**Kick-off: child-sized running humanoid robot**

A firm that hires out robots to universities, schools and race organisers wants a small electric humanoid that walks and runs on two legs. Its present machines come back broken after a week of student use. We plan for 600 a year.

What it has to do:
- Run at 3 m/s on a flat track, turn while walking and step sideways.
- Carry 5 kg at the shoulders and 1 kg at each hand. The hands need not grip.
- Work 1.5 hours on a charge at an average of 220 W. The supply is 48 V, to suit the firm's chargers. Handlers change the pack without tools, within half a minute.
- See the track ahead and the ground at its feet.

What it has to fit:
- No taller than 1.3 m, for the firm's vans, and no wider than 520 mm standing with its arms down.
- 30 kg, because handlers lift it many times a day. It must also hang by its whole weight from a sling between runs.
- Ordinary children's running shoes, EU size 31, which the firm replaces as they wear.

How it will be treated:
- It will fall on hard floors several times a day, sometimes with the power off, and should go on working.
- It works in dry halls and on running tracks, with dust and grit but no rain.
- A stop button on the body must cut power to the joints. Releasing it must not start anything.
- A damaged arm or leg must be exchangeable as a unit, with hand tools, in the firm's workshop.

The aim for build cost is EUR 9,000 a robot, parts and assembly. Processes and suppliers are open.

# The design

**What a landing asks of the legs**

I start with the legs, because running sizes them. At 30 kg plus 7 kg of load the robot weighs 363 N. My first mass list comes out nearer 34 kg, so I size for 41 kg, or 402 N, and take 2.5 times that at landing: 1,005 N. With the knee bent 60 degrees, the line from hip to ankle passes 122 mm from the knee, which makes 1,005 × 0.122 = 123 N m.

The van allows 1.3 m. Torso and head need 633 mm above the hip axis, so the legs could be 667 mm long. Knee torque grows with leg length, and at 667 mm it would reach about 153 N m. I choose a 222 mm thigh, a 272 mm shin and 52 mm from ankle to ground, 546 mm in all, and give the knee 150 N m peak.

At 3 m/s the standing leg sweeps at 3 / 0.546 = 5.5 rad/s, or 315 degrees/s. A 3000 rpm motor through 25:1 turns at 720 degrees/s without load. Through 50:1 it would reach 360, with almost nothing left under load. So it is 25:1, in two planetary stages. The large motor gives 6.7 N m peak, and 6.7 × 25 × 0.92 = 154 N m, which I limit to 150. Rated torque is 55 N m.

**Where the knee drive goes**

The obvious place is the knee. The bought insides of that drive alone weigh 1.2 kg, and at 222 mm from the hip they add 1.2 × 0.222² = 0.06 kg m² to a leg that must be thrown forward at every step. I put the knee drive on the hip axis, outboard of the thigh, with the hip pitch drive inboard, and work the knee by a crank and rod inside the thigh.

Two drives on one axis cost width, so they must be discs: 120 mm across and 70 long. The knee drives then end 211.5 mm from the middle, 423 mm overall. Drives 100 mm long would make it 543, over the limit.

Crank and shin lever are both 36 mm, a parallelogram, so the knee follows the drive one to one through 130 degrees. The price is a short effective lever at the ends of travel. With the leg straight it is 14.6 mm, and full torque there would put 150 / 0.01464 = 10.2 kN in the rod. Such a load on an overhung crank would tilt the drive's bearing, so a needle bearing on a stub of the inner thigh carries the crank's far side. The ankle has a similar linkage with 18 mm arms, its drive high in the shin.

**Slanted hips**

Turning and side steps need two more axes at each hip. On one leg, the hip carries about 31 kg, load included, whose centre lies 124 mm inward of it: 31 × 9.81 × 0.124 = 38 N m. A level roll axis would take all of that, and the medium drive is rated at 32 N m. I tilt yaw and roll 45 degrees, square to each other, so each takes 0.71 of it: 27 N m standing and 67 at landing, against 32 rated and 89 peak.

Feet have no sideways joint. It would add a drive at the fastest-moving end of the leg, so side balance comes from the hips and from where the foot is put.

**Eighteen joints from four drives**

Five joints a leg and four an arm make 18. Designing each drive for its joint would ruin the cost aim. I use large for hip pitch and knee, medium for yaw and roll, small for the arms, and a longer, three-stage version of the small one for the ankles. All have the same layout: gear housing, motor housing and cover, turned and milled from 7075 and drawn together by long screws. Motors, gear sets and bearings are bought. Each drive carries its own driver board, so a limb needs only 48 V and a CAN pair from drive to drive.

In the arm, 1 kg at 398 mm asks 3.9 N m of the shoulder, and the arm's own weight less than that again. The small drive is rated at 9.7 N m.

**Castings, plates and shells**

Thigh and shin are split lengthwise into closed shells that shield the rods in a fall. With left and right that makes eight shapes, 600 of each a year. Milling them from solid wastes most of the block, and eight die-casting tools are too much for 600. They are investment cast in A356 with 2.8 mm walls, then milled on joints and seats. Pivot bores are finished with the halves dowelled together, so the halves stay pairs.

The torso is two laser-cut 4.76 mm plates with their inner faces 80 mm apart. Alone they would rack like a parallelogram, so two 7.94 mm side webs, with five M4 screws in each edge, close them to a box. The webs also guide the battery: 103 mm between them for a 101 mm pack. Covers and head are moulded in PC-ABS and carry no structural load. Hands are rubber balls, because nothing has to be gripped and they often land first. The foot is a 154 × 54 mm plate inside a bought shoe, with a foam last for the laces to close on.

**Wires, falls and the stop button**

Hip leads cross the yaw and roll joints as loops, clamped on both sides. Through hip pitch they run in the hollow drives, where a straight 146 mm takes the twist. Hip yaw, shoulder pitch and arm yaw have no link in the way to limit them, so a limp fall could tear their wires. Metal stops act 4 degrees past each range.

The stop button's two contacts enable two switches in series on the power board, and these close only on a start pulse from the computer. There are no brakes. They would add mass at 18 joints, so the robot folds when stopped, and handlers should have it on the sling. When power is cut, each driver board shorts its motor through its three lower transistors, which a capacitor keeps switched on, so that the robot sinks slowly; how fast it sinks, whether it tips and whether the capacitor lasts until it is down are to be tested.

**Building it**

Each drive is built and closed on the bench, except where wires must still be threaded. The pelvis comes first. On it go one hip, each link before the next hides its screws, and its leg, with the knee pin pressed through both thigh halves. The other side follows, then the front plate with its boards and the side webs, the arms, the rear plate, covers, head and battery.

**Against the memo**

- 3 m/s: to be tested. The knee has the torque for landing. The ankle's 66 N m holds 66 / 0.09 = 733 N at the front of the foot plate, 1.8 times the loaded weight, and will limit push-off first. It holds 1,005 N only within 66 mm of the ankle, so the gait must keep to that or the ankle drive must grow.
- Turning and side steps: the joints allow both, within limits; the gait is to be tested. Past 12 degrees a leg turns in only while the other turns out, and the collar round the knee drive meets the pelvis at 32 degrees outward. The controller still allows 45 and must be limited to less than 32.
- 5 kg at the shoulders, 1 kg at each hand: joint torque suffices. The 1 kg can hang from a strap above the ball, which isn't in the model yet. The body has no fixing for the 5 kg, so how it rides on the shoulders is to be tested. A saddle screwed to the frame plates must keep it from dropping on someone; how its screws pass the covers, and how it clears the raised arms, is still to be worked out. Until then, missed.
- 1.5 h at 220 W: to be tested. 48 V × 7 Ah = 336 Wh gives 1.53 h, so a worn pack will fall short. A bigger one would add weight, so I ask the firm whether that will do. Steady running at top speed will drain it much sooner.
- 48 V: met by the pack. Whether the firm's chargers suit its plug and its 53.3 V when full is still to be asked.
- Pack change: no tools, only spring latches, but the sling's hooks must be swung up first. The time is to be tested.
- Sight: one depth camera in the face and one under the belly; coverage to be tested.
- Height: met, 1,179 mm. Width: met at 423 mm with the elbows bent 40 degrees, when forearms and hands hang ahead of the hip and knee drives. Not shown with straight arms, which must stand out 12.6 degrees to pass those drives. With ball hands of 42 mm, 5 mm clear of the drives, that makes 2 × (211.5 + 5 + 42) = 517 mm; 13 degrees would make it 523 and hands of 47 mm 527, over the limit of 520. How closely the shoulders hold that angle must be measured.
- 30 kg: missed. My estimate is 34 kg, to be weighed. The drives and the closed leg shells are where to look. They must lose 4 kg, plus what the saddle and the changed yoke add, still to be worked out part by part; until then a hoist must lift the robot.
- Size 31 shoes: met in length, a 182 mm last in 31 × 6.67 = 207 mm; the hold of heel and laces is to be tested.
- Sling: two M8 eyes on the rear plate hold the hanging weight, 41 × 9.81 / 2 = 201 N each against the 687 N that DIN 580 allows sideways. The snap hooks still need a rated load; catching a fall is to be tested.
- Falls: to be tested, above all the cast shin's slim tongue at the knee.
- Dust: gears are sealed by an O-ring and sealed bearings, but for a 0.4 mm gap round the cable tube. The plug openings of the drives and the torso vents are not, and need seals and filters before release; to be tested.
- Stop button: met by the circuit, at the price of folding. That stays open: if the robot sinks too fast, hips and knees need brakes.
- Exchange: met for an arm, which comes off with four M6 screws and one plug once the race bib, waist tapes, lifting eyes and covers are off. Missed for a leg: the knee pin needs a press and one plug must be unsoldered. It must part above the hip pitch drive, where the leads have plugs, with yoke screws that can be reached from outside.
- 600 a year: the processes above are chosen for it. Whether suppliers can deliver 600 × 18 = 10,800 drive sets isn't shown and must be asked.
- EUR 9,000: not costed. Four drive types, cast legs and laser-cut plates serve it.

**Still too heavy**

The model that follows doesn't yet have the lighter drives and leg shells, the saddle, the hand straps, the leg that parts above its hip pitch drive, the seals and filters against dust, or the tighter limit on hip roll. All of these hold up its release, and so does the test of how it sinks when stopped.

design.py (build123d, millimetres) builds the pieces and their assembly, and ends with product, the parts list, where each made piece names the folder of its shop programs. Its other words: bodies: what moves as one, the first standing still; joins: how the copies of a body hold; joints: a tree, each at 0 in the pose drawn; stops: copies that meet at the end of a range; loops: pins that close a linkage; couples: gears, screws, belts and cables; followers: pushed along until they touch; cables: drawn only; order: each copy with the way it comes from, and how far; show: about six seconds of the product at work; carries: the load of its use; yearly: how many are made in a year; spec: the ratings, loads, sizes and flows of such a product; drives: what moves each axis; tools: tool points with their payload; balances: it walks, flies, swims or balances; harnesses: wires and cables with their ends, holds and runs, cut to length; tolerances: datums, sizes and fits that matter, by piece. Part 1 of 4:

FILE: design.py
import math
from bisect import bisect
from collections import defaultdict
from dataclasses import dataclass, replace
from functools import cache
from itertools import accumulate

from build123d import *


# ---------------------------------------------------------------- skeleton
# Standing frame: origin midway on the hip pitch axis, +x to the rear, +y to the robot's right, z up.
HIP_HEIGHT = 498.4
LEAN = 2
HIP_Y = 86.5  # planes of the two slanted hip axes
HIP_TILT = 45
HIP_CROSS = 90  # from the pitch axis up the roll axis, to where the yaw axis crosses it
YAW_FACE = 73.5  # from that crossing to the yaw drive's face
ROLL_FACE = 93.5  # from the pitch axis to the roll drive's face
LEG_Y = 116  # planes of the legs
THIGH = 222
SHIN = 272
SEAM_X = -6  # plane of the shoulder axis, and of the seams of torso and head
SHOULDER_Z = 394
SHOULDER_FACE = 94  # the shoulder pitch drive's face
SHOULDER_Y = 151
ARM_YAW_FACE = 108
UPPER_ARM = 166
FOREARM = 232

SIDES = {"left": -1, "right": 1}
RANGES = {  # the controller's, from standing straight
    "hip yaw": (-40, 40), "hip roll": (-20, 45), "hip pitch": (-50, 110), "knee": (0, 130), "ankle": (-45, 45),
    "shoulder pitch": (-150, 150), "shoulder roll": (-10, 130), "arm yaw": (-90, 90), "elbow": (0, 125),
}
STRIDE = {
    "left": {"hip pitch": 62, "knee": 54, "ankle": 8, "shoulder pitch": -63, "shoulder roll": 12, "elbow": 67},
    "right": {"hip pitch": -29, "knee": 13, "ankle": -6, "shoulder pitch": -4, "shoulder roll": 11, "elbow": 92},
}

# ---------------------------------------------------------------- skins
# Rows: place along the link, rear and front edge, half thickness, fullness of the section.
THIGH_ROWS = [(-67, -67, 67, 23, 5), (8, -66, 67, 23, 5), (45, -55, 65, 24, 4.2), (80, -41, 65, 24, 3.4), (115, -30, 65, 24, 3.2),
              (155, -20, 64, 23, 3.2), (195, -17, 60, 22, 3.6), (222, -17, 55, 21, 4), (250, -17, 48, 19, 4)]
THIGH_END = [(190, -30, 0), (222, -17.5, 0), (240, -12, 14), (240, 24, 30), (222, 53, 18), (190, 75, 0)]  # x, y, corner radius
SHIN_ROWS = [(5, -27, 67, 17, 3), (30, -28, 66, 20, 3), (60, -28, 60, 22, 3), (90, -24, 52, 21, 2.8), (130, -18, 43, 19, 2.6),
             (180, -15, 34, 17, 2.6), (230, -15, 29, 16, 3), (260, -15, 28, 16, 3.6), (292, -15, 28, 16, 3.6)]
SHIN_ENDS = [(58, -40, 0), (24, 1, 20), (24, 40, 20), (9, 60, 5), (24, 72, 0), (240, 60, 0), (268, 27, 0), (286, 8, 12), (286, -12, 10), (262, -19, 0), (240, -40, 0)]
# Rows: height, half width, front and rear from the seam, fullness.
TORSO_ROWS = [(100, 58, -83, 66, 4), (122, 59, -76, 66, 4), (156, 62, -67, 67, 4), (206, 70, -65, 66, 4), (264, 78, -69, 66, 4),
              (320, 92, -75, 68, 4), (367, 101, -76, 69, 4), (392, 102, -74, 67, 4), (428, 102, -72, 65, 4)]
NECK_ROWS = [(428.3, 54, -46, 50, 2.2), (435, 42, -33, 46, 2.1), (444, 34, -26, 41, 2), (456, 30, -24, 37, 2), (479, 29, -24, 34, 2), (505, 30, -24, 36, 2), (525, 30, -24, 36, 2)]
HEAD_ROWS = [(463, 20, -44, 10, 2.2), (468, 29, -54, 16, 2.2), (479, 39, -63, 24, 2.2), (507, 52, -71, 40, 2.2), (535, 59, -73, 55, 2.2), (564, 62, -72, 67, 2.2),
             (590, 61, -67, 68, 2.2), (607, 55, -59, 63, 2.2), (620, 43, -46, 51, 2.2), (629, 26, -27, 32, 2.1), (632.3, 11, -11, 14, 2), (633, 3, -3, 4, 2)]
# Rows: from the elbow axis up the arm, depth, width, corner radius.
ELBOW_ROWS = [(0, 67, 73, 6.5), (12, 67, 73, 9), (25, 65, 72, 17), (40, 62, 67, 25), (57.5, 60, 60, 29)]
# Rows: forward of the ankle, half width, bottom and top over the ankle, fullness.
SOLE_ROWS = [(-84, 14, -46, -34, 3), (-78, 26, -50, -27, 4), (-58, 35, -52, -24, 5), (-15, 34, -51, -25, 5), (35, 39, -50, -26, 5),
             (75, 40, -46, -24, 5), (105, 32, -37, -21, 4), (120, 19, -30, -19, 3), (125, 8, -26, -20, 2.5)]
UPPER_ROWS = [(-79, 10, -29, 16, 2.5), (-73, 22, -29, 28, 3), (-55, 31, -28, 34, 4), (-15, 31, -28, 42, 4), (15, 33, -28, 38, 3.4), (45, 36, -28, 19, 2.8),
              (75, 36, -28, 7, 2.6), (103, 29, -25, 4, 2.6), (116, 18, -23, -2, 2.4), (121, 8, -22, -12, 2.2)]
TORSO_TOP_R = 27
COVER_WALL = 2.4
DRAFT = 0.8  # degrees
HEAD_GATE, TORSO_GATE, GATE_WIDTH = 564, 346, 8  # on the seam
ELBOW_GATES = {"A": 6, "B": 18}  # apart, so that each faces the other cover's relief
GATE_RELIEF = 0.6  # takes a gate's stub of 0.5 at most
CAST_WALL = 2.8
CAST_STOCK = 0.8  # on the joint faces of the castings

# ---------------------------------------------------------------- screws and fits
# Every screw goes in with medium threadlocker, and every rod pin with retaining compound; under plastic the screws have a nylon patch instead
PITCH = {2: 0.4, 2.5: 0.45, 3: 0.5, 4: 0.7, 5: 0.8, 6: 1, 8: 1.25}  # ISO 261
TAP_DRILL = {d: round(d - pitch, 2) for d, pitch in PITCH.items()} | {8: 6.8}
CLEAR = {2: 2.2, 2.5: 2.7, 3: 3.4, 4: 4.5, 5: 5.5, 6: 6.6}  # ISO 273
HEAD = {2: 3.8, 2.5: 4.5, 3: 5.5, 4: 7, 5: 8.5, 6: 10}  # ISO 4762
KEY = {2: 1.5, 2.5: 2, 3: 2.5, 4: 3, 5: 4, 6: 5}
COUNTERBORE = {d: head + 0.5 for d, head in HEAD.items()}
PRESS = 0.03
PLAY = 0.04
BOND = 0.06
DOWEL_FIT = 0.02  # a locating dowel is tight in one piece and free in the other; a rod's pin is tight in both cheeks
DOWEL_PROUD = 3
JOURNAL_FIT, SEAT_PLAY = 0.01, 0.03  # rotor bearings: k5 on the shaft; they and the ring gears slide into their housings and are bonded
CLOCK_PLAY = 0.07  # of a case's dowels in the link: they only clock it, the spigot centres it and the screws hold it
LUG_PLAY = 0.16  # a ring gear's rim centres it; the bond fills this room round its lugs
KNURL = 0.08  # over the hub's bore at half the depth of the sun shaft's straight knurl, whose crests are 0.25 over
CLAMP_GAP = 0.2  # between output flange and carrier, so that their screws bear on the bearing's inner ring
SHIM, NIP = 0.3, 0.02  # the shim under an output bearing's outer ring is picked to give this nip
GRIND_STOCK = 0.1  # on the diameter
CUP_SEAT = {12: 11.97, 14: 13.97, 32: 31.96}  # ISO 286 R6: in light alloy a drawn needle cup takes its hold and its running size from this bore
PIVOT_FIT, PIVOT_SEAT = 0.025, 11.95  # knee and ankle pins are ground to f7 for their ISO 3547 bushes, and pressed into this bore


# ---------------------------------------------------------------- drives
VOLTS = 48


@dataclass(frozen=True)
class Drive:
    """One size of joint drive. Its mounting face is z = 0, the output stands toward -z and the cover lies at +z."""
    name: str
    od: float
    length: float
    lid: float
    motor: tuple  # stator diameter, stack, end winding, stator bore, rotor bore
    torque: tuple  # the motor's, rated and peak
    ring: float  # ring gear's diameter
    rpm: int  # without load
    stages: tuple  # from the output inward: ratio, planets, width
    bearing: tuple  # crossed rollers: bore, outside, width
    journal: tuple  # rotor bearings: bore, outside, width
    tube: tuple  # stock diameter, wall
    lug: tuple  # under the ring gear: diameter, count, circle
    rotor_magnet: tuple  # bore, outside, height; a pole for each of the motor's
    output_magnet: tuple  # outside, height; two poles
    lip: float
    spigot: float
    stand: float  # of the output face over the mounting face
    mount: tuple  # thread, count, circle
    output: tuple  # thread, circle, dowel
    tie: tuple  # thread, count, height of the heads' seat, length
    board_gap: float
    sockets: tuple  # on the board: name, kind, the way that it faces, and its mouth from the axis, that way and to the left
    amps: float  # from the 48 V bus, root mean square over a stride at top speed
    window: tuple  # for the plugs: width, directions
    phases: tuple  # directions of the stator's three pins
    cap: float = 0  # diameter of the cover's raised middle
    pad: tuple = ()  # the gap pad over the bridge: inner radius, angle
    clip: float = 0  # direction of the threads for a cable clip in the motor housing, to each side
    output_angles: tuple = (30, 90, 150)  # of the output's screws, to each side of its first dowel

    small = property(lambda d: d.od < 100)
    phase_amps = property(lambda d: d.torque[0] * d.rpm * math.pi / 30 / (VOLTS * math.sqrt(3) / 2))  # crest, at rated torque
    ratio = property(lambda d: math.prod(stage[0] for stage in d.stages))
    gears = property(lambda d: max(CARRIER_ROOM, d.web + 0.3) + sum(stage[2] + CARRIER_ROOM for stage in d.stages))
    z_gears = property(lambda d: d.lip + d.bearing[2])
    z_split = property(lambda d: d.z_gears + d.gears + 1.5)
    z_floor = property(lambda d: d.z_split + 1.5)
    z_stack = property(lambda d: d.z_floor + 1 + d.motor[2])
    z_rotor = property(lambda d: d.z_stack + d.motor[1] + MAGNET_OVER)
    z_nut = property(lambda d: d.z_rotor - 2)
    z_journal = property(lambda d: d.z_nut - HUB_SEAT)
    z_board = property(lambda d: d.z_rotor + d.board_gap)
    z_cover = property(lambda d: d.z_board + BOARD_T)
    z_ledge = property(lambda d: d.z_cover + PAD_GAP)
    tube_d = property(lambda d: d.tube[0] - GRIND_STOCK)
    tube_bore = property(lambda d: d.tube[0] - 2 * d.tube[1])
    grommet = property(lambda d: int(d.tube_bore - 0.5))  # narrower than the tube, so that the wires stay off its turning rim
    sensors = property(lambda d: (d.rotor_magnet[1] / 2, d.output_magnet[0] / 2 + 2.5))  # radii of the rotor's and the output's
    winding = property(lambda d: (d.motor[3] / 2 + 0.6, d.motor[0] / 2 - 2))  # radii of the potted ends
    seat = property(lambda d: d.od + 0.4)
    cable_way = property(lambda d: 14 if d.tube[0] > 10 else 10)
    tie_circle = property(lambda d: (d.od + d.motor[0]) / 2)
    post_circle = property(lambda d: d.motor[0] - 9.4)
    board_d = property(lambda d: d.motor[0] - 3.2)
    board_hole = property(lambda d: d.grommet + 2)
    mount_holes = property(lambda d: circle_of(d.mount[2], d.mount[1], 180 / d.mount[1]))
    tie_holes = property(lambda d: circle_of(d.tie_circle, d.tie[1], 180 / d.tie[1]))
    output_holes = property(lambda d: spots(polar(d.output[1] / 2, way * a) for way in (1, -1) for a in d.output_angles))
    dowels = property(lambda d: circle_of(d.output[1], 3))
    web = property(lambda d: 2 if d.ring > 60 else 1)  # of the ring gear, which clamps the output bearing
    pin = property(lambda d: 3 if d.small else 4)
    case_dowels = property(lambda d: spots(polar(d.mount[2] / 2, 180 + way * 360 / d.mount[1]) for way in (-1, 1)))  # the case fits one way only
    lugs = property(lambda d: circle_of(d.lug[2], d.lug[1]))
    posts = property(lambda d: circle_of(d.post_circle, 2, 90))
    pins = property(lambda d: spots(polar(d.post_circle / 2, a) for a in d.phases))


LARGE = Drive("Large", od=120, length=70, lid=2, motor=(108, 12, 5.5, 84, 71), torque=(2.4, 6.7), ring=108, rpm=3000, stages=((5, 3, 5.4), (5, 3, 2.9)),
              bearing=(70, 86, 8), journal=(17, 26, 5), tube=(12.7, 1.2), lug=(3, 4, 104), rotor_magnet=(48, 58, 3), output_magnet=(19, 3.2),
              lip=2.5, spigot=86, stand=10, mount=(5, 8, 98), output=(6, 54, 5), tie=(3, 10, 58.5, 40), board_gap=6.5,
              sockets=(("J1", "XT60", 0, 36, 3.6), ("J2", "XT60", 0, -20.5, 0), ("J3", "GH 2", 0, 42, -8.6), ("J4", "GH 2", 0, -20.5, -12.2)),
              amps=6, window=(25, 0), phases=(32, 51, 70), cap=84, pad=(40, 54), clip=27)
MEDIUM = Drive("Medium", od=106, length=65, lid=1.5, motor=(94, 10, 5, 72, 60), torque=(1.4, 3.9), ring=94, rpm=3000, stages=((5, 3, 4.4), (5, 3, 2.9)),
               bearing=(60, 76, 8), journal=(17, 26, 5), tube=(12.7, 1.2), lug=(3, 4, 90), rotor_magnet=(48, 58, 3), output_magnet=(19, 3.2),
               lip=2.5, spigot=75, stand=8, mount=(4, 8, 85), output=(5, 48, 4), tie=(3, 8, 59, 40), board_gap=6.5,
               sockets=(("J1", "XT60", 45, 35, 3.6), ("J2", "XT60", -45, 35, -3.6), ("J3", "GH 2", 45, 42, -8.6), ("J4", "GH 2", -45, 42, 8.6)),
               amps=3, window=(25, 45, -45), phases=(157, 180, 203), pad=(33, 64), clip=36)
SMALL = Drive("Small", od=60, length=59, lid=1.5, motor=(50, 14, 4, 35, 26), torque=(0.42, 1.2), ring=48, rpm=3000, stages=((5, 3, 5), (5, 3, 2.9)),
              bearing=(30, 41, 5), journal=(12, 18, 4), tube=(6.35, 0.4), lug=(2, 6, 45), rotor_magnet=(27, 34, 2), output_magnet=(11, 2.4),
              lip=1.5, spigot=44, stand=6, mount=(3, 6, 54), output=(4, 22, 3), tie=(2.5, 4, 55.5, 40), board_gap=5,
              sockets=(("J1", "XH 6", 0, 21, 0), ("J2", "XH 6", 0, -9.5, 0)), amps=1.5, window=(19, 0), phases=(50, 63, 76),
              output_angles=(47, 90, 150))  # the first pair stands wide of the ankle rod's eye
ANKLE = replace(SMALL, name="Ankle", length=75.5, motor=(50, 25, 4, 35, 26), torque=(0.75, 2.1), rpm=4200, stages=((3, 6, 6.5), (3, 6, 2.7), (4, 3, 2.5)),
                lug=(2.5, 12, 45), tie=(2.5, 4, 70.5, 50), sockets=(("J1", "XT30", 0, 21.5, 2.5), ("J3", "GH 2", 0, 18.5, -8.4)),
                amps=3, window=(22, 0), phases=(144, 180, 216), pad=(14, 100))
STAGE_EFFICIENCY, CARRIER_ROOM = 0.96, 1.7
KNEE_PEAK = 150  # N m
HUB_SEAT, ROTOR_NUT = 8, 2.5
STATOR_PEG = (4.2, 1.2)  # clocks the stator, and with it the board, to its housing
CASE_DOWEL = (8, 3.5)  # length, and what stands out
PAD_GAP, PAD_T = 3.4, 4  # from board to cover, and the gap pad before it is squeezed
MAGNET_OVER = 2
BOARD_T = 1.6
PHASE_PIN, PHASE_HOLE = 1.5, 1.7
PHASE_RELIEF = (3.6, 1)  # round each pin in the stator's shelf, for the solder's fillet
CLIP_THREAD = 4.6
GLAND, GLAND_THROAT = (5.5, 9.4, 19), (7.8, 11)  # bore, stem and length; bore and depth of the throat in which the wires bend
SEAL_CORD = 1
REAR_MOUNT = (32, 148, 212, 328)  # M3 holes in the small cover, on the mounting circle
REAR_DOWEL = 90
PLATE = {"Large": 9, "Medium": 7, "Small": 4, "Ankle": 4}  # what a drive is bolted to
MOUNT_GRIP = {"Large": 3.5, "Medium": 2.8, "Small": 4, "Ankle": 4}
FLANGE_T = 6.5  # what an output is bolted to

# ---------------------------------------------------------------- end stops
# No link is in the way of hip yaw, shoulder pitch and arm yaw; stops keep them from pulling or winding up their leads when the power is off.
OVERRUN = 4  # degrees from each end of the range to its stop
CLAW_GAP = 0.4  # between a claw or stop pin and what it runs past
HIP_CLAW_ARC, ELBOW_CLAW_ARC = 20, 28  # degrees
CLAW_CORNER, LUG_ROOT = 1.5, 1.7  # radii on the hip bracket's claws, and in the root of the pelvis's lugs
LIMIT_PIN = 5  # ISO 8734
SHOULDER_PIN = (71.5, 16, 12)  # in the shoulder mount: circle, length, and what lies in the hole
ARM_YAW_PIN, ARM_YAW_PIN_ANGLE = (49.4, 8, 5.3), 15  # the same in the small gear housing, and its direction

# ---------------------------------------------------------------- pelvis and hips
PELVIS_RIM, PELVIS_D, PELVIS_WAIST = 5, 111, 76
PELVIS_BEVEL = 6  # clears the raised thigh
PELVIS_SCREWS = [(x, y) for x in (-22, 22) for y in (-11, 11)]
PELVIS_DOWELS = [(0, -11), (0, 11)]
HIP_RING_D, HIP_RING_T, HIP_RECESS = 113, 14, 102
HIP_RING_HOLE, HIP_RING_HOLES = (3.5, 4), (65, 90, 115)  # in its rim, on both sides, for the gauge that zeroes the roll axis
YAW_TURN, ROLL_TURN, PITCH_TURN = 45, 180, -117  # of the hip drives' cases, so that each lead crosses its joint along the axis
HIP_CLIP, FEED_CLIP = (8, 1.2, 8.5), (SEAM_X - 35.5, 176)  # P-clip: bundle, band, screw from the bundle; and its screw in the waist block
YOKE_R, YOKE_HOLE = 62, (57, -46, 18)
THIGH_INNER = 24  # from the leg's plane to the hip pitch output
PITCH_FACE = LEG_Y - THIGH_INNER - LARGE.stand

# ---------------------------------------------------------------- legs: X down the link, Y forward, Z outward
KNEE_ARM, KNEE_ARM_ANGLE = 36, 156  # crank and shin lever, leg straight
KNEE_ROD = (23, 14, 10, 14)  # eye, shank, thickness, bore
ROD_PIN = 10
FORK = 5.5  # half the gap that the knee rod runs in
FORK_FLOOR = 12.5
SHIN_FORK = ((-60, 22), (-30, 36))
SHIN_EYES = (13, 14)  # radii round the rod's pin and the knee's bush
SHIN_TONGUE = [(24, -14), (46, -20), (46, 42), (25, 42), (25, 27.5, 12)]  # its front edge runs straight from the lever and flares into the shin
SHIN_BACK = [(40, -8), (80, -26), (80, -40), (40, -40)]  # solid behind the ankle drive: it carries the tongue into the rear wall, and meets the folded thigh
FOOT_FORK = (4.3, -10)  # half width and floor
CRANK_TOP, CRANK_CHEEK = 15.5, 11
KNEE_CRANK_GRIP, ANKLE_CRANK_GRIP = 3.8, 2.6  # under the screw heads
KNEE_JOURNAL = (20, 25, 32, 12)  # the crank's far bearing: stub of the inner thigh, raceway, outside, width
KNEE_HUB, STUB_TOP = (41, 18.5), 7.5  # diameter and end of the crank's hub, and the stub's end, from the leg's plane
KNEE_FACE = CRANK_TOP + LARGE.stand
THIGH_COLLAR = (127, 36)  # diameter, height
THIGH_SCREWS = [(64, 58), (148, 57), (196, 53), (160, -12), (64, -40)]
THIGH_EARS = (130, 230)  # two more screws beside the collar
THIGH_EAR_R = 65.5
THIGH_DOWELS = [(-61, 0), (112, -24)]
THIGH_RIBS = (95, 135)
THIGH_CABLE_SLOTS, THIGH_SLOT, THIGH_SLOT_FLOOR = [(84, -17), (172, 0)], (24, 7), 11
THIGH_CLIPS, CLIP_PAD = [(112, -4), (150, 5.5)], 13
CLIP = (4.6, 1, 8)  # P-clip: bundle, band, screw from the bundle
KNEE_PLUG_ANGLE = -16
KNEE_PIVOT = (12, 19, 13, 20.5)  # pin, head, half width of the shin's tongue, and over the thigh's cheeks
KNEE_BOSS = 24  # round the pin's head and cap
ZERO_PIN, KNEE_ZERO = 4, (24, 70)  # a pin through the thigh's cheek and the shin's lever zeroes the knee: its radius, and the knee's angle
ANKLE_PIVOT = (12, 8.5, 40)  # pin, half the gap between the shin's cheeks, the pin's length
ANKLE_CIRCLIP = 16.5  # from the leg's plane to the groove outside each cheek
CIRCLIP_GROOVE = (11.5, 1.1)  # DIN 471 for a 12 mm shaft: diameter and width
CIRCLIP = (1, 1.8, 3.3, 3.4, 1.7)  # DIN 471 12 x 1: thickness, back, height and width of a lug, plier hole
CIRCLIP_GAP = 3.3  # between its lugs, fitted
ANKLE_GAP = (32, 9)  # the root of the foot's gap over the ankle, and its radius
SHIN_SOLID = (196, 218, 6)  # between these the shin's cavity narrows to the rod's channel
PIVOT_BUSH, PIVOT_FACE = (20, 7), 28  # collar and length, and the spot face under it
PIVOT_HEAD, PIVOT_THREAD = 2.6, 9
KNEE_PIN_SHORT = 0.25  # its end lies so far under the cap
ANKLE_DRIVE = (60, 10)
ANKLE_ARM = 18
ANKLE_ROD = (17, 9, 8, 12)
ANKLE_ROD_PIN = 8
ANKLE_ROD_END = 32  # flat from each eye to here, square between
ANKLE_CRANK = (4.4, 11.5, 9.5, -7)  # from the leg's plane: fork, drive side, far side; and the fork's floor
CRANK_JOURNAL, CRANK_BOSS = 7.5, 10.8  # its length, and the face of its boss in the inner shin
ANKLE_FACE = ANKLE_CRANK[1] + SMALL.stand
SHIN_COLLAR = (67, 62)
SHIN_BOSS = (58, 26)
SHIN_VENT = (21, 228)  # radius and direction in that boss
SHIN_SCREWS = [(24, 56), (38, 50), (108, -14), (155, 0), (230, -7)]
SHIN_DOWELS = [(100, 42), (205, -6)]
FOOT_PLATE = [(-64, -22, 18), (40, -27, 60), (90, -25, 20), (90, 25, 20), (40, 27, 60), (-64, 22, 18)]
FOOT_Z = (-28.5, -24.5)
LAST_SIDE = [(-76, FOOT_Z[1]), (-75, 14, 3), (-38, 14, 3), (-9, -16, 6), (28, -16, 6), (52.7, 8.7, 3), (76.3, -2.3), (76.6, 10), (105, 10), (106, FOOT_Z[1])]  # notched for shin and tongue
LAST_SLOT, LAST_DRAFT = (-40, 63), 1.5  # for the foot's rib
SHOE_WALL = 2.5
SHOE_COLLAR = [(-90, 31), (-58, 31, 10), (-40, 14, 16), (-12, 38, 14), (24, 33), (24, 60), (-90, 60)]
TONGUE = [(76, 3), (52, 19, 14), (49, 50, 40), (55, 84, 3), (47, 84, 3), (39, 50, 40), (40, 15, 18), (76, -2)]

# ---------------------------------------------------------------- arms
ARM_FACE = 26  # from the arm's middle to the faces of the roll and elbow drives
SHOULDER_RING = (82, 5.3, 14)  # diameter, outside and inside the drive's face
SHOULDER_BORES = (61, 64)  # round the drive, and round its screws' heads
SHOULDER_BLOCK = (46, 30)
SHOULDER_SCREWS = (22, 15)  # inside the drive's face, above and below the axis
BRACKET_ROOT = 7  # radius in the shoulder bracket's angle
CRADLE = (30, 33, 36, 14, 7)  # half length, half width at the ends and at the crown, cheek top, floor
ELBOW_WALL = 2.2
ELBOW_EYE = 37
ELBOW_FLANGE = UPPER_ARM - ARM_YAW_FACE - SMALL.stand
ELBOW_FLANGE_HALF = 23  # half its width
ELBOW_CLAW = 5.5  # height of the stop claws on it
ELBOW_NECK, ELBOW_SADDLE, ELBOW_TAB = 17, 16.3, (34.5, 43)  # the bracket's neck, its half width, and between where its ring runs out on it
ELBOW_RING, ELBOW_PILOT = 6, 2.3  # thickness under the screws' heads, and depth of the pilot bore
ELBOW_COLLAR = (35.5, 47, 7.7)  # on the ring, round the output: bore, outside, height over the drive's face
ELBOW_HORNS = (33.5, 11, 29.5, 29.5)  # of the saddle round the drive: outer radius, end, half width and top
ELBOW_TONGUE = [(12, 27.4), (25, 21, 20), (33, 12, 6)]  # carries the ring's thickness over the saddle
ELBOW_ROOT = 0.8  # radius where the ring meets the saddle
ELBOW_SCREW = ELBOW_FLANGE - FLANGE_T / 2
ELBOW_WINDOW = ((6, 49.5), 23.5)  # lets the forearm fold in
FOREARM_ROOT = [(20, 48, 44), (45, 44, 42), (70, 38, 38)]  # place, depth, width
FOREARM_DISC = (44, 37.2, 45)
FOREARM_ARM = 12  # half width
FOREARM_SPIGOT = (30, 16)
FOREARM_SWEEP = (ELBOW_ROWS[0][1] + 2.4, 30)  # clears the elbow's barrel
FOREARM_BORE = (18, 44)
FOREARM_SCREW, FOREARM_SPOT_FACE = 8, 8
WRIST = (202, 27)
BALL_D = 42
BALL_STEM = (16, 30)

# ---------------------------------------------------------------- torso and head: the plates and covers have X up and Z to the rear
FRAME_GAP, FRAME_T = 40, 4.76  # each plate's inner face from the seam
FRAME_OUTLINE = [(151, 24, 8), (174, 54, 14), (200, 60.3, 30), (330, 78, 40), (417, 80, 9)]
WEB_T, WEB_Y, WEB_ENDS = 7.94, 51.5, (198, 363)  # the side webs between the plates: thickness, inner face, lower and upper end
WEB_SCREWS = (204, 38.5, 5)  # in each edge: lowest, pitch, count
WEB_WINDOWS = [[(217, -32, 4), (270, 23, 5), (329, -32, 4)], [(207, -27, 3), (207, 31, 7), (265, 31, 3)], [(275, 31, 3), (335, 31, 5), (335, -27, 3)]]
WEB_FACE = WEB_Y + WEB_T
WAIST_WIDTH, WAIST_TOP, WAIST_TOE = 40, 197.5, 54
WAIST_DOWEL_DEPTH = 8
WAIST_SCREWS = [(z, y) for z in (160, 190) for y in (-13, 13)]
COVER_SCREWS = [(z, side * y) for z, y in ((186, 30), (348, 56)) for side in (-1, 1)]
FLANK_SCREW = (213, 35)  # in each side of both covers: height, and distance from the seam
STANDOFF = (5, 6, 4)  # between side web and cover: length, stud, depth of its thread
FLANK_SLOT = (194, 35, 18, 6)  # under it in the back cover: height, distance, length, width
NECK_HOLE = (44, 415)  # diameter, and from where it is cut
SHOULDER_HOLE = (SHOULDER_RING[0] + 1.2, SHOULDER_FACE - SHOULDER_RING[2] - 0.6)  # diameter and inner end
HEM = [(108, -83), (204, 0), (155, 49), (153, 90)]  # the covers' lower edge round the hip drums
BATTERY = (267, 136, 101, -16, 69)  # middle, height, width, nose and back from the seam
BATTERY_CORNERS = (12, 4)  # radii below and above, so that the pack can't go in upside down
BATTERY_BUTTON = (-30, 42, 6)  # of its charge gauge
POWER_BOARD = (120, 96)
POWER_PAD, POWER_PAD_T = ((-33, 5), (-32, -7)), 5.5  # the gap pad under the switches, before it is squeezed
POWER_SCREWS = [(-38, -20), (10, -20), *((x, y) for x in (-43, 43) for y in (-42, 29))]  # the first two stand beside that pad
POWER_SOCKETS = {"J1": (-28.5, -54), "J2": (28.5, -54), "J3": (-37.5, 60), "J4": (37.5, 60), "J5": (-11.3, 60), "J6": (12.5, 60),
                 "J7": (-41.5, -58), "J8": (41.5, -58), "J9": (23.8, 60), "J10": (23, 17)}  # their mouths
BRAKE_Z, BRAKE_RESISTOR, BRAKE_LEADS = 349, (56, 26, 10), -18  # on the right web: height, size, and its leads from the seam
BATTERY_PINS, BATTERY_PIN = [(-8, 0), (8, 0)], 3.5
BATTERY_PLUG = (30, 14, 8, 7)  # length, width, how far it enters the pack
SPACER = 5
COMPUTER = (334, 72, 100)
COMPUTER_SCREWS = [(x, y) for x in (-30, 30) for y in (-45, 45)]
COMPUTER_PORTS = {"Power board": (-8, 1, "JST XH 12"), "Head camera": (16, 1, "JST GH 4"), "Voice module": (-11, -1, "JST GH 4"),
                  "Inertial sensor": (1, -1, "JST GH 4"), "Radio receiver": (27, -1, "JST GH 4"), "Belly camera": (36, -1, "JST GH 4")}  # place and edge
PORT_HEIGHT = 5.2
PORTS = {"JST GH 4": (3.2, 6.6, 4.6), "JST XH 12": (5.2, 32.7, 6.1)}  # depth, width, height
MODULES = {"Inertial sensor": (216, -6, 22, 26, 9), "Voice module": (250, -22, 30, 34, 13), "Radio receiver": (250, 20, 30, 26, 13)}  # place and size
BELLY_CAMERA = (22, 42, 16)
STOP_Z, STOP_DEPTH, STOP_HEIGHT = 360, 28, 32
STOP_PLATE, STOP_SCREWS = 36, [(x, y) for x in (-13, 13) for y in (-13, 13)]
SWITCH_Y, SWITCH_HEAD = -31, (18, 12)  # the on/off button beside it; its head lies under the cover's face, safe from knocks
PANEL_HOLE, PANEL_THREAD = 16.2, (16, 14)  # IEC 60947-5-1
STOP_FACE = FRAME_GAP + 2 * FRAME_T + SPACER
NECK_T, NECK_SPACER = 7.94, 35
NECK_FACES = {1: FRAME_GAP - NECK_SPACER, -1: FRAME_GAP - NECK_SPACER - NECK_T}
NECK_SCREWS = [(z, y) for z in (386, 408) for y in (-11, 11)]
HEAD_SCREWS = {1: (448, 482), -1: (441, 456)}
HEAD_DOWELS = [(590, -50), (590, 50)]
CAMERA_Z, CAMERA_HOLES, CAMERA_SPACER = 562, 45, 30
CAMERA, CAMERA_LENS, CAMERA_LENSES = (66, 20, 25), 6, (-25, -9, 9, 25)  # the outer lenses are the stereo pair
CAMERA_PORT = (-CAMERA[1] / 2, 7, 5)
CAMERA_WELL = (60, 10, 30, 1.5)  # in the face: length and height at its floor, flare in degrees, the floor's thickness
BAND, BIB = (236, 281, 48), (221, 381, 66)
EYE = (20, 8, 18, 20)  # DIN 580 M8: opening, ring section, height of its middle; and the post under it
EYE_COLLAR, EYE_SHANK = 20, 13
EYE_Z, EYE_Y = 409, 56
EYE_FOOT, EYE_SCREWS = 12, [(-17, 0), (-34, 0)]
HOOK = (88, 7, 11, 15)  # length, wire, radii at the eye and at the sling
HOOK_SWING = 27


# ---------------------------------------------------------------- lofted bodies
def section(x, y0, y1, z0, z1, n, mid, slope, side, tilt):
    """The outline across X at x: y0 to y1 wide at height mid, z0 to z1 high; n is 2 for an ellipse and 6 for nearly square."""
    y, half, edges = (y0 + y1) / 2, (y1 - y0) / 2, []
    turns = [k * math.pi / 200 for k in range(201)]
    rise = [math.sin(t) ** (2 / n) if 0 < k < 200 else 0 for k, t in enumerate(turns)]
    for high in {1: [z1 - mid], -1: [z0 - mid], 0: [z1 - mid, z0 - mid]}[side]:
        lean = min(slope * abs(high), 0.6 * half)
        fine = [(x - tilt * abs(high) * r, y + (half - lean * r) * math.copysign(abs(math.cos(t)) ** (2 / n), math.cos(t)), mid + high * r) for t, r in zip(turns, rise)]
        run = [0, *accumulate(map(math.dist, fine, fine[1:]))]
        spots = [(bisect(run, s := run[-1] * k / 12) - 1, s) for k in range(1, 12)]
        between = [Vector(fine[i]) + (Vector(fine[i + 1]) - Vector(fine[i])) * ((s - run[i]) / (run[i + 1] - run[i])) for i, s in spots]
        ways = [Vector(-way * tilt * abs(high), -lean, way * high).normalized() * (run[-1] / 12) for way in (1, -1)]
        edges.append(Edge.make_spline([Vector(fine[0]), *between, Vector(fine[-1])], ways, parameters=list(range(13)), scale=False))
    return Wire([*edges, Edge.make_line((x, y0, mid), (x, y1, mid))] if side else edges)


def rounded(row, depth, how):
    """Rows that close an end over depth, as a "barrel" about Z or "flat" with an edge of that radius."""
    x, y0, y1, z0, z1, n, mid = row
    y, out = (y0 + y1) / 2, []
    for f in (0.12, 0.2, 0.3, 0.4, 0.5, 0.6, 0.7, 0.8, 0.87, 0.93, 0.97, 0.99, 1):
        fy, fz, edge = (f, 1 - (1 - f) ** 4 * 1.3, 0) if how == "barrel" else (1, 1, abs(depth) * (1 - f))
        out.append((x + depth * (1 - math.sqrt(1 - f * f)), y + (y0 - y) * fy + edge, y + (y1 - y) * fy - edge,
                    mid + (z0 - mid) * fz + edge, mid + (z1 - mid) * fz - edge, n, mid))
    return out


def even(rows):
    """Rows at even steps, on curves that pass through the given ones and never overshoot them."""
    steps = [math.hypot(b[0] - a[0], max(abs(v - u) for u, v in zip(a[1:5], b[1:5]))) for a, b in zip(rows, rows[1:])]
    rates = [[(v - u) / h for u, v in zip(a, b)] for a, b, h in zip(rows, rows[1:], steps)]
    slopes = [rates[0], *([2 * p * q / (p + q) if p * q > 0 else 0 for p, q in zip(a, b)] for a, b in zip(rates, rates[1:])), rates[-1]]
    out, count = [], min(max(round(sum(steps) / 14), 18), 36)
    for i in range(count):
        s, k = i * sum(steps) / (count - 1), 0
        while k < len(steps) - 1 and s > steps[k]:
            s, k = s - steps[k], k + 1
        t, h = s / steps[k], steps[k]
        out.append([(1 + 2 * t) * (1 - t) ** 2 * a + t * (1 - t) ** 2 * h * p + t * t * (3 - 2 * t) * b + t * t * (t - 1) * h * q
                    for a, b, p, q in zip(rows[k], rows[k + 1], slopes[k], slopes[k + 1])])
    return out


def neighbours(rows):
    return [(rows[max(k - 1, 0)], rows[min(k + 1, len(rows) - 1)]) for k in range(len(rows))]


def body(rows, wall=0.0, start=None, end=None, side=0, draft=1.5, end_draft=0):
    """A smooth solid along X through rows (x, y0, y1, z0, z1, n, mid), or with wall the room inside it.
    start and end close it as (depth, how); side 1 or -1 gives only what lies above or below mid."""
    rows = [(r[0], *(r[i] + wall * math.hypot(1, (b[i] - a[i]) / (b[0] - a[0])) * (1 if i % 2 else -1) for i in range(1, 5)), *r[5:])
            for r, (a, b) in zip(rows, neighbours(rows))]
    for way, how in ((1, start), (-1, end)):
        first, *rest = rows[::way]
        first = (first[0] + way * (wall if how else -(wall > 0)), *first[1:])
        rows = ((rounded(first, way * (how[0] - wall), how[1]) if how else [first]) + rest)[::way]
    rows = [(*r[:6], r[6] - side * (wall > 0)) for r in even(rows)]
    steep = [min(math.hypot(1, max(abs(b[1] - a[1]), abs(b[2] - a[2])) / (b[0] - a[0])), 4) for a, b in neighbours(rows)]
    tilts = [math.radians(end_draft) * (2 * (r[0] - rows[0][0]) / (rows[-1][0] - rows[0][0]) - 1) for r in rows]
    return Solid.make_loft([section(*r, math.tan(math.radians(draft)) * s, side, tilt) for r, s, tilt in zip(rows, steep, tilts)])


def limb_rows(rows, side):
    return [(x, y0, y1, -half, half, n, -side * CAST_STOCK) for x, y0, y1, half, n in rows]


def trunk_rows(rows, mid=0):
    return [(x, -half, half, z0, z1, n, mid) for x, half, z0, z1, n in rows]


def inset(rows, wall):
    """Rows of the room in a closed, rounded shell: each moves inward, square to the skin."""
    out = []
    for (x, half, z0, z1, n), (a, b) in zip(rows, neighbours(rows)):
        lean = math.atan2(b[1] - a[1], b[0] - a[0])
        across = wall * math.cos(lean)
        out.append((x + wall * math.sin(lean), half - across, z0 + across, z1 - across, n))
    return out


@cache
def thigh_skin(side, wall=0):
    return body(limb_rows(THIGH_ROWS, side), wall, start=(-THIGH_ROWS[0][0], "barrel"), side=side)


@cache
def shin_skin(side, wall=0):
    return body(limb_rows(SHIN_ROWS, side), wall, side=side)


@cache
def torso_skin(side, wall=0):
    return body(trunk_rows(TORSO_ROWS), wall, end=(TORSO_TOP_R, "flat"), side=side, end_draft=DRAFT * abs(side))


@cache
def head_skin(side, wall=0):
    skull = body(trunk_rows(inset(HEAD_ROWS, wall), -side * (wall > 0)), side=side, end_draft=DRAFT)
    return skull.fuse(body(trunk_rows(NECK_ROWS), wall, side=side, end_draft=DRAFT))


def elbow_section(x, depth, width, corner, wall):
    foot, high = depth / 2 - wall, width / 2 - wall
    top = foot - high * math.radians(DRAFT)
    return outline([(-foot, -wall), (foot, -wall), (top, high, corner - wall), (-top, high, corner - wall)], Plane.YZ.offset(x))


@cache
def elbow_skin(wall=0):
    """Half of a barrel about Z that flows into the round upper arm along +X."""
    sections = [elbow_section(*row, wall) for row in ELBOW_ROWS]
    with BuildPart() as skin:
        loft(sections)
        revolve(split(sections[0], Plane.ZX, mode=Mode.PRIVATE), Axis.Z, 180)
    return skin.part


# ---------------------------------------------------------------- sketches and features
BASE = (Align.CENTER, Align.CENTER, Align.MIN)


def outline(points, plane=Plane.XY):
    """A sketch through corners (x, y) or (x, y, radius)."""
    with BuildSketch(plane, mode=Mode.PRIVATE) as sketch:
        with BuildLine():
            Polyline(*[p[:2] for p in points], close=True)
        make_face()
        for x, y, radius in (p for p in points if len(p) > 2 and p[2]):
            fillet(sketch.vertices().sort_by_distance((x, y, 0))[0], radius)
    return sketch.sketch


def both_sides(points):
    return [(x, -y, *rest) for x, y, *rest in points] + points[::-1]


def rounded_box(x, y, radius):
    return [(x[0], y[0], radius), (x[1], y[0], radius), (x[1], y[1], radius), (x[0], y[1], radius)]


def chamfered(profile):
    """The corners of a half section whose points are (radius, z) or (radius, z, chamfer)."""
    out = []
    for k, (r, z, *edge) in enumerate(profile):
        for other in (profile[k - 1], profile[(k + 1) % len(profile)]) if edge else ():
            share = edge[0] / math.dist((r, z), other[:2])
            out.append((r + (other[0] - r) * share, z + (other[1] - z) * share))
        out += [] if edge else [(r, z)]
    return out


def half_section(profile):
    return outline(chamfered(profile), Plane.XZ)


def slab(points, z0, z1, mode=Mode.ADD, plane=Plane.XY):
    """Extrudes an outline from z0 to z1 over the plane."""
    return extrude(outline(points, plane.offset(min(z0, z1))), abs(z1 - z0), dir=plane.z_dir, mode=mode)


def block(x, y, z, mode=Mode.ADD):
    """A box between two values of x, of y and of z."""
    with Locations((sum(x) / 2, sum(y) / 2, sum(z) / 2)):
        return Box(abs(x[1] - x[0]), abs(y[1] - y[0]), abs(z[1] - z[0]), mode=mode)


def boss(places, d, z0, z1, mode=Mode.ADD):
    """A cylinder from z0 to z1 at each place."""
    with Locations(*[place * Pos(0, 0, min(z0, z1)) for place in places]):
        return Cylinder(d / 2, abs(z1 - z0), align=BASE, mode=mode)


def bore(places, d, z0, z1, lead=0):
    """A hole from its mouth at z0 to z1 at each place, with a lead-in chamfer."""
    if not lead:
        return boss(places, d, z0, z1, Mode.SUBTRACT)
    cutter = revolve(half_section([(0, z0), (d / 2 + lead, z0), (d / 2, z0 + math.copysign(lead, z1 - z0)), (d / 2, z1), (0, z1)]), Axis.Z, mode=Mode.PRIVATE)
    with Locations(*places):
        return add(cutter, mode=Mode.SUBTRACT)


def tapped(places, d, z0, z1):
    """A blind thread from z0 to z1, drilled three pitches deeper."""
    bore(places, d, z0, z1)
    bore(places, TAP_DRILL[d], z1, z1 + math.copysign(3 * PITCH[d], z1 - z0))


def sector(places, radii, heights, arc):
    """So many degrees of a ring, centred on the X of each place."""
    (r0, r1), (z0, z1) = radii, heights
    piece = revolve(half_section([(r0, z0), (r1, z0), (r1, z1), (r0, z1)]), Axis.Z, arc, mode=Mode.PRIVATE)
    with Locations(*[place * Rot(0, 0, -arc / 2) for place in places]):
        return add(piece)


def edges_round(part, place, radius):
    """The straight edges that run along the Z of a place, at that radius."""
    return [edge for edge in part.edges().filter_by(place.z_axis) if abs(math.hypot(*tuple(Plane(place).to_local_coords(edge.center()))[:2]) - radius) < 0.01]


def stop_angle(joint):
    return RANGES[joint][1] + OVERRUN


def polar(radius, angle, centre=(0, 0)):
    return centre[0] + radius * math.cos(math.radians(angle)), centre[1] + radius * math.sin(math.radians(angle))


def circle_of(pcd, count, start=0, on=Location()):
    return [on * Rot(0, 0, start + 360 * k / count) * Pos(pcd / 2, 0, 0) for k in range(count)]


def spots(points, on=Location()):
    return [on * Pos(*p) for p in points]


def frame(origin, z, x):
    return Plane(origin=origin, x_dir=x, z_dir=z).location


def other_hand(part):
    with BuildPart() as twin:
        add(mirror(part, Plane.XY, mode=Mode.PRIVATE))
    return twin.part


CENTRE = [Location()]


# ---------------------------------------------------------------- drives: made pieces
def gear_housing_profile(d):
    seat = d.bearing[1] / 2
    spigot = (d.spigot - PLAY) / 2
    return [(seat - 2, -2, 0.3), (spigot, -2, 0.5), (spigot, 0), (d.od / 2, 0, 0.6), (d.od / 2, d.z_split, 0.4), (d.ring / 2, d.z_split, 0.5),
            (d.ring / 2, d.z_gears), (seat, d.z_gears, 0.4), (seat, d.lip - SHIM), (seat - 2, d.lip - SHIM)]


def arm_yaw_pin_holes():
    """The stop pin takes one of them in the left arm and the other in the right."""
    return {hand: Pos(*polar(side * ARM_YAW_PIN[0] / 2, ARM_YAW_PIN_ANGLE)) for hand, side in SIDES.items()}


@cache
def make_gear_housing(d):
    with BuildPart() as housing:
        revolve(half_section(gear_housing_profile(d)), Axis.Z)
        if d.mount[2] < d.ring:
            bore(d.mount_holes, d.mount[0], 0, d.z_gears)
        else:
            tapped(d.mount_holes, d.mount[0], 0, 7.5)
        tapped(d.tie_holes, d.tie[0], d.z_split, d.tie[2] - d.tie[3] - 1)
        bore(d.lugs, d.lug[0], d.z_gears, d.z_gears - d.lug[0] - 0.2)
        bore(d.case_dowels, d.pin - DOWEL_FIT, 0, CASE_DOWEL[0] - CASE_DOWEL[1] + 0.6)
        if d is SMALL:
            bore(arm_yaw_pin_holes().values(), LIMIT_PIN + DOWEL_FIT, 0, ARM_YAW_PIN[2] + 0.1)
    return housing.part


def seal_groove(d):
    return d.ring - PLAY - 1.6, d.z_split - 2.1, d.z_split - 0.8


def motor_housing_profile(d, pocket=True):
    """The spigot carries the O-ring; the boss in the middle holds both rotor bearings inside the rotor."""
    spigot, stator, seat, z = (d.ring - PLAY) / 2, (d.motor[0] + BOND) / 2, (d.journal[1] + SEAT_PLAY) / 2, d.z_split
    top, (root, g0, g1) = d.z_journal + 1, seal_groove(d)
    room = [(stator, d.z_stack), (stator - 1.1, d.z_stack), (stator - 1.1, d.z_floor), (seat + 1.8, d.z_floor), (seat + 1.8, top)] if pocket else [(stator, top)]
    return [(seat, z - 1, 0.4), (spigot - 2.2, z - 1), (spigot - 2.2, z - 3), (spigot, z - 3, 0.3), (spigot, g0), (root / 2, g0),
            (root / 2, g1), (spigot, g1), (spigot, z), (d.od / 2, z, 0.4), (d.od / 2, d.z_cover, 0.4), (stator, d.z_cover, 0.3),
            *room, (seat - 1.2, top), (seat - 1.2, d.z_journal), (seat, d.z_journal)]


def barrel_seat(d, way):
    """For a cable clip: Z outward, X toward the mounting face."""
    return Rot(0, 0, way * d.clip) * frame((d.od / 2, 0, d.z_floor + 2.5), (1, 0, 0), (0, 0, -1))


def barrel_threads(d):
    return [barrel_seat(d, way) for way in (-1, 1)], 3, 0, -CLIP_THREAD


@cache
def make_motor_housing(d):
    with BuildPart() as housing:
        revolve(half_section(motor_housing_profile(d)), Axis.Z)
        bore(d.tie_holes, d.tie[0] + 0.2, d.z_split, d.z_cover)
        bore(d.posts[:1], STATOR_PEG[0] + 0.1, d.z_floor, d.z_floor - STATOR_PEG[1] - 0.2)
        if d.clip:
            tapped(*barrel_threads(d))
    return housing.part


def ledge(d):
    """From the axis to the edge of the cover's ledge, which takes the bridge's heat from the gap pad."""
    return int(d.pad[0] * math.cos(math.radians(d.pad[1] / 2)))


def cover_profile(d):
    spigot, inside, ceiling = d.motor[0] / 2, d.motor[0] / 2 - 1.2, d.length - d.lid
    skirt = [(inside, d.z_cover - 2), (spigot, d.z_cover - 2, 0.3), (spigot, d.z_cover), (d.od / 2, d.z_cover, 0.4)]
    if not d.cap:
        room = [(ledge(d), ceiling), (ledge(d), d.z_ledge), (inside, d.z_ledge)] if d.pad else [(inside, ceiling)]
        return [(0, ceiling), *room, *skirt, (d.od / 2, d.length, 1), (0, d.length)]
    rim, cap = d.z_ledge + d.lid, d.cap / 2
    return [(0, ceiling), (cap - d.lid, ceiling), (cap - d.lid, d.z_ledge), (inside, d.z_ledge), *skirt,
            (d.od / 2, rim, 1), (cap, rim), (cap, d.length, 1.5), (0, d.length)]


COVER_CLIP = Pos(MEDIUM.tie_circle / 2 - 0.5, 0, MEDIUM.length)


@cache
def make_drive_cover(d):
    relief = d.tie[0] + 3.6 if d.tie[0] > 2.5 else COUNTERBORE[d.tie[0]]
    with BuildPart() as cover:
        revolve(half_section(cover_profile(d)), Axis.Z)
        if d.pad and not d.cap:
            with BuildSketch(Plane.XY.offset(d.z_ledge)) as room:
                Circle(d.motor[0] / 2 - 1.4)
                split(bisect_by=Plane.YZ.offset(-ledge(d) - 0.2))
                fillet([v for v in room.vertices() if v.X < 0], 5.5)
            extrude(amount=d.length - d.lid - d.z_ledge, mode=Mode.SUBTRACT)
        with BuildSketch(Plane.XY.offset(d.tie[2])):  # scallops for the tie screws' heads
            with Locations(*[place * Pos(5, 0) for place in d.tie_holes]):
                SlotCenterToCenter(10, relief)
        extrude(amount=d.length - d.tie[2], mode=Mode.SUBTRACT)
        bore(d.tie_holes, d.tie[0] + 0.2, d.z_cover, d.tie[2])
        with BuildSketch(Plane.XY.offset(d.length - d.lid)):  # plug windows
            with Locations(*[Rot(0, 0, angle) * Pos((d.cap or d.motor[0]) / 2 + 10, 0) for angle in d.window[1:]]):
                Rectangle(36, d.window[0])
        extrude(amount=d.z_board - d.length, mode=Mode.SUBTRACT)
        if d is SMALL:
            bore(rear_holes(), 3, d.z_cover, d.length)
            bore([rear_dowel()], d.pin - DOWEL_FIT, d.z_cover, d.length)
        if d is MEDIUM:
            tapped([COVER_CLIP], 3, 0, -CLIP_THREAD)
    return cover.part


def rear_holes(on=Location()):
    return spots([polar(SMALL.mount[2] / 2, angle) for angle in REAR_MOUNT], on)


def rear_dowel(on=Location()):
    return on * Pos(*polar(SMALL.mount[2] / 2, REAR_DOWEL))


def flange_dish(d):
    """Inner and outer radius, and floor."""
    return d.tube_d / 2 + 2, d.output[1] / 2 - 6, 5 - d.stand

def output_flange_profile(d, dished=True):
    """The cable tube is pressed into it, down to a shoulder."""
    seat, pilot, top, shoulder = (d.tube_d - PRESS) / 2, d.bearing[0] / 2, d.lip + 2 - CLAMP_GAP, tube_ends(d)[0]
    hub, rim, floor = flange_dish(d)
    dish = [(rim, top), (rim, floor), (hub, floor), (hub, top)] if dished and not d.small else []
    return [(d.tube_bore / 2, -d.stand, 0.8), (pilot + 2, -d.stand, 0.5), (pilot + 2, d.lip), (pilot - 0.01, d.lip), (pilot - 0.01, top, 0.4),
            *dish, (seat, top, 0.4), (seat, shoulder), (d.tube_bore / 2, shoulder)]


@cache
def make_output_flange(d):
    with BuildPart() as flange:
        revolve(half_section(output_flange_profile(d)), Axis.Z)
        bore(d.output_holes, CLEAR[d.output[0]], -d.stand, d.lip + 2)
        bore(d.dowels, d.output[2] - DOWEL_FIT, -d.stand, d.lip + 2)
    return flange.part


def hub_pocket(d):
    """Inner and outer radius, and floor."""
    return d.journal[0] / 2 + 1, (d.motor[4] - PLAY) / 2 - 1.8, d.z_journal + 2 if d.small else d.z_nut - 2.5


def rotor_hub_profile(d, pocket=True):
    """The nut draws its neck onto the inner rings of the rotor bearings, and those onto the sun shaft's shoulder."""
    shaft, (neck, wall, web), seat, z = (d.journal[0] - 0.5) / 2, hub_pocket(d), (d.motor[4] - PLAY) / 2, d.z_rotor
    front, spigot, rim = d.z_stack - MAGNET_OVER, (d.rotor_magnet[0] - BOND) / 2, max(seat + 1.2, d.rotor_magnet[1] / 2 - 0.5)
    recess = spigot - (3 if d.small else 1.5)
    room = [(neck, d.z_journal), (neck, web), (wall, web), (wall, d.z_journal)] if pocket else []
    return [(shaft, d.z_journal, 0.3), *room, (seat - 1.3, d.z_journal), (seat - 1.3, front), (seat, front, 0.4), (seat, z), (rim, z), (rim, z + 1),
            (spigot, z + 1), (spigot, z + 1.7), (recess, z + 1.7), (recess, d.z_nut), (shaft, d.z_nut)]


@cache
def make_rotor_hub(d):
    with BuildPart() as hub:
        revolve(half_section(rotor_hub_profile(d)), Axis.Z)
    return hub.part


def tube_ends(d):
    return 1.5 - d.stand, d.z_board - 1


@cache
def make_cable_tube(d):
    """Turns with the output: keeps the harness off the sun shaft and brings the output's angle to the board."""
    return make_ring(d.tube_bore, d.tube_d, *tube_ends(d))


def gland_profile():
    (grip, stem, length), (throat, depth), seat = GLAND, GLAND_THROAT, (LARGE.board_hole - BOND) / 2
    return [(throat / 2, 0, 1.2), (seat + 1, 0), (seat + 1, -1), (seat, -1), (seat, -3, 0.3), (stem / 2, -3), (stem / 2, -length, 0.4),
            (grip / 2, -length), (grip / 2, -depth - 0.3 * (throat - grip)), (throat / 2, -depth)]


def make_cable_gland():
    """Bonded into the driver board, it reaches into the turning tube without touching it, and squeezes the silicone wires that are drawn through it."""
    with BuildPart() as gland:
        revolve(half_section(gland_profile()), Axis.Z)
    return gland.part


@cache
def make_driver_board(d):
    with BuildPart() as board:
        boss(CENTRE, d.board_d, 0, BOARD_T)
        bore(CENTRE, d.board_hole, 0, BOARD_T)
        bore(d.posts, CLEAR[2], 0, BOARD_T)
        bore(d.pins, PHASE_HOLE, 0, BOARD_T)
    return board.part


# ---------------------------------------------------------------- drives: bought pieces
@cache
def make_ring(inside, outside, z0, z1):
    with BuildPart() as ring:
        boss(CENTRE, outside, z0, z1)
        bore(CENTRE, inside, z0, z1)
    return ring.part


def pad_section(d, radii, heights):
    """A rectangle in the plane through the axis at which the gap pad begins."""
    return outline(rounded_box(radii, heights, 0), Plane.XZ.rotated((0, 0, d.phases[1] - d.pad[1] / 2)))


@cache
def make_stator(d):
    """Potted, with three phase pins and two tapped posts that carry the driver board.
    Under a gap pad the board lies on a shelf of the potting, so that the pad's force stays off the pins' solder."""
    od, stack, coil, inside, _ = d.motor
    z0, z1, (a, b) = d.z_stack, d.z_stack + stack, d.winding
    with BuildPart() as stator:
        revolve(half_section([(inside / 2, z0), (a, z0), (a, z0 - coil, 1), (b, z0 - coil, 1), (b, z0), (od / 2, z0),
                              (od / 2, z1), (b, z1), (b, z1 + coil), (a, z1 + coil), (a, z1), (inside / 2, z1)]), Axis.Z)
        if d.pad:
            revolve(pad_section(d, d.winding, (z1 + coil, d.z_board)), Axis.Z, d.pad[1])
            bore(d.pins, PHASE_RELIEF[0], d.z_board, d.z_board - PHASE_RELIEF[1])
        boss(d.posts, 4, z1 + coil, d.z_board)
        bore(d.posts, 2, d.z_board, d.z_board - 5.5)
        boss(d.pins, PHASE_PIN, z1 + coil, d.z_cover + 0.8)
        boss(d.posts[:1], STATOR_PEG[0], d.z_floor - STATOR_PEG[1], z0 - coil + 1.5)
        chamfer(stator.edges().sort_by(Axis.Z)[0], 0.5)
    return stator.part


def make_rotor(d):
    return make_ring(d.motor[4], d.motor[3] - 1.2, d.z_stack - MAGNET_OVER, d.z_rotor)


@cache
def make_bearing_ring(sizes, outer):
    """The rolling elements are drawn as a ridge on the inner ring that runs in the outer ring's track."""
    inside, outside, width = sizes
    pitch, mid, track = (inside + outside) / 4, width / 2, (outside - inside) / 8
    edge, gap = (outside / 2, pitch + 0.25) if outer else (inside / 2, pitch - 0.25)
    ridge = [(gap, mid + track), (gap + track, mid), (gap, mid - track)] if outer else [(gap, mid + track + 0.4), (gap + track + 0.4, mid), (gap, mid - track - 0.4)]
    with BuildPart() as ring:
        revolve(half_section([(gap, 0), (edge, 0, 0.4), (edge, width, 0.4), (gap, width), *ridge]), Axis.Z)
    return ring.part


def ring_pitch(d):
    return d.ring - (4 if d.small else 7)


def gear_rows(d):
    """For each stage: the pitch diameters of sun and planets, the planets' places, and where the row begins and ends."""
    z = d.z_gears + max(CARRIER_ROOM, d.web + 0.3)
    for ratio, count, width in d.stages:
        sun = ring_pitch(d) / (ratio - 1)
        planet = (ring_pitch(d) - sun) / 2
        yield sun, planet, circle_of(sun + planet, count), z, z + width
        z += width + CARRIER_ROOM


@cache
def make_ring_gear(d):
    """It slides in and is turned until its lugs drop into their holes; they and the bond pass its torque to the housing."""
    pitch, outside, web, z, top = ring_pitch(d) / 2, (d.ring - SEAT_PLAY) / 2, d.bearing[1] / 2 - 2, d.z_gears, d.z_split - 3 + NIP
    with BuildPart() as gear:  # teeth drawn at their pitch circle
        revolve(half_section([(web, z), (outside, z, 0.2), (outside, top), (pitch, top), (pitch, z + d.web), (web, z + d.web)]), Axis.Z)
        boss(d.lugs, d.lug[0] - LUG_PLAY, z - d.lug[0], z)
        chamfer(gear.edges().group_by(Axis.Z)[0], 0.4)
    return gear.part


@cache
def make_planet_carrier(d):
    rows = list(gear_rows(d))
    with BuildPart() as carrier:  # all stages drawn as one piece
        boss(CENTRE, d.bearing[0], d.lip + 2, d.z_gears)
        boss(CENTRE, d.bearing[0] + 4, d.z_gears, d.z_gears + 1.5)
        boss(CENTRE, sum(rows[0][:2]) + d.output[0] + 3, d.z_gears + d.web + 0.2, rows[0][3])
        bore(d.output_holes, d.output[0], d.lip + 2, d.z_gears + 1.5)
        boss(d.dowels, d.output[2], -d.stand - DOWEL_PROUD, d.lip + 2)
        boss(CENTRE, d.output[1] - d.output[0] - 2, d.z_gears, rows[0][3])
        for _, planet, planets, z0, z1 in rows:
            boss(planets, planet - 0.4, z0, z1)
        for (sun, _, _, z0, z1), (next_sun, next_planet, _, next_z, _) in zip(rows, rows[1:]):
            boss(CENTRE, sun, z0, next_z)
            boss(CENTRE, next_sun + next_planet + d.output[0] + 3, z1 + 0.25, next_z)
        bore(CENTRE, rows[-1][0] + 1, rows[-1][3] - 0.4, rows[-1][3])
        bore(CENTRE, d.tube[0] + 0.7, d.lip, rows[-1][3])
    return carrier.part


@cache
def make_sun_shaft(d):
    *_, (sun, _, _, z0, z1) = gear_rows(d)
    way, journal, shoulder = d.tube[0] / 2 + 0.35, (d.journal[0] + JOURNAL_FIT) / 2, d.z_journal - 2 * d.journal[2]
    knurl, thread, end = (d.journal[0] - 0.5 + KNURL) / 2, (d.journal[0] - 1) / 2, d.z_nut + ROTOR_NUT + 0.4
    with BuildPart() as shaft:  # the straight knurl that drives the rotor hub is drawn plain
        revolve(half_section([(way, z0), (sun / 2, z0, 0.3), (sun / 2, z1 + 0.6), (journal + 1, z1 + 0.6), (journal + 1, shoulder), (journal, shoulder),
                              (journal, d.z_journal - 0.3), (knurl, d.z_journal - 0.3), (knurl, d.z_nut - 1), (thread, d.z_nut - 1), (thread, end, 0.3), (way, end)]), Axis.Z)
    return shaft.part


def make_bearing_shim(d):
    return make_ring(d.bearing[1] - 4, d.bearing[1] - 0.6, -SHIM, NIP)


def make_rotor_magnet(d):
    """Its many poles cancel a few millimetres away: 0.5 mT at most reach the output's sensor."""
    return make_ring(*d.rotor_magnet[:2], 0, d.rotor_magnet[2])


def make_output_magnet(d):
    """Small and far inside: at the rotor's sensor it has a tenth of that ring's field at most."""
    return make_ring(d.tube_d + BOND, d.output_magnet[0], -d.output_magnet[1], 0)


def make_gap_pad(d):
    inside, angle = d.pad
    with BuildPart() as pad:
        revolve(pad_section(d, (inside, d.post_circle / 2 - 1.5), (0, PAD_T)), Axis.Z, angle)
    return pad.part


@cache
def make_o_ring(d):
    with BuildPart() as ring:
        Torus(d.ring / 2 - 0.8 + SEAL_CORD / 2, SEAL_CORD / 2)
    return ring.part


# ---------------------------------------------------------------- where links meet drives
def case_seat(d, on):
    """Pilot bore, screw holes and dowel holes in a plate that a drive's mounting face is bolted to."""
    plate, thread = PLATE[d.name], d.mount[0]
    holes = [on * place for place in d.mount_holes]
    bore([on], d.spigot, 0, -plate, 0.5)
    bore([on * place for place in d.case_dowels], d.pin + CLOCK_PLAY, 0, -plate)
    bore(holes, CLEAR[thread], 0, -plate)
    if MOUNT_GRIP[d.name] < plate:
        bore(holes, COUNTERBORE[thread], -MOUNT_GRIP[d.name], -plate)


def output_seat(d, on, thick=FLANGE_T, grip=None):
    """Cable way, six screw holes and three dowel holes in a flange that lies on a drive's output."""
    face, thread = on * Pos(0, 0, -d.stand), d.output[0]
    holes = [face * place for place in d.output_holes]
    bore([face], d.cable_way, 0, -thick)
    bore(holes, CLEAR[thread], 0, -thick)
    bore([face * place for place in d.dowels], d.output[2] + DOWEL_FIT, 0, -thick)
    if grip:
        bore(holes, COUNTERBORE[thread], -grip, -thick)


# ---------------------------------------------------------------- pelvis and hips
SLANT = Rot(0, HIP_TILT, 0)  # X down the yaw axis, Z up the roll axis
PELVIS = SLANT * frame((-YAW_FACE, 0, HIP_CROSS), (-1, 0, 0), (0, 0, 1))
BELLY = SLANT * frame((-YAW_FACE - PELVIS_RIM - 20, 0, WAIST_TOE), (0, 0, -1), (-1, 0, 0))
TRUNK = frame((SEAM_X, 0, 0), (1, 0, 0), (0, 0, 1))
HIP_FLANGE_R = MEDIUM.bearing[0] / 2 + 2
HIP_CLAW = (HIP_FLANGE_R + CLAW_GAP, MEDIUM.spigot / 2 - CLAW_GAP, -2 - CLAW_GAP)  # radii and top: round the yaw drive's output, under its spigot
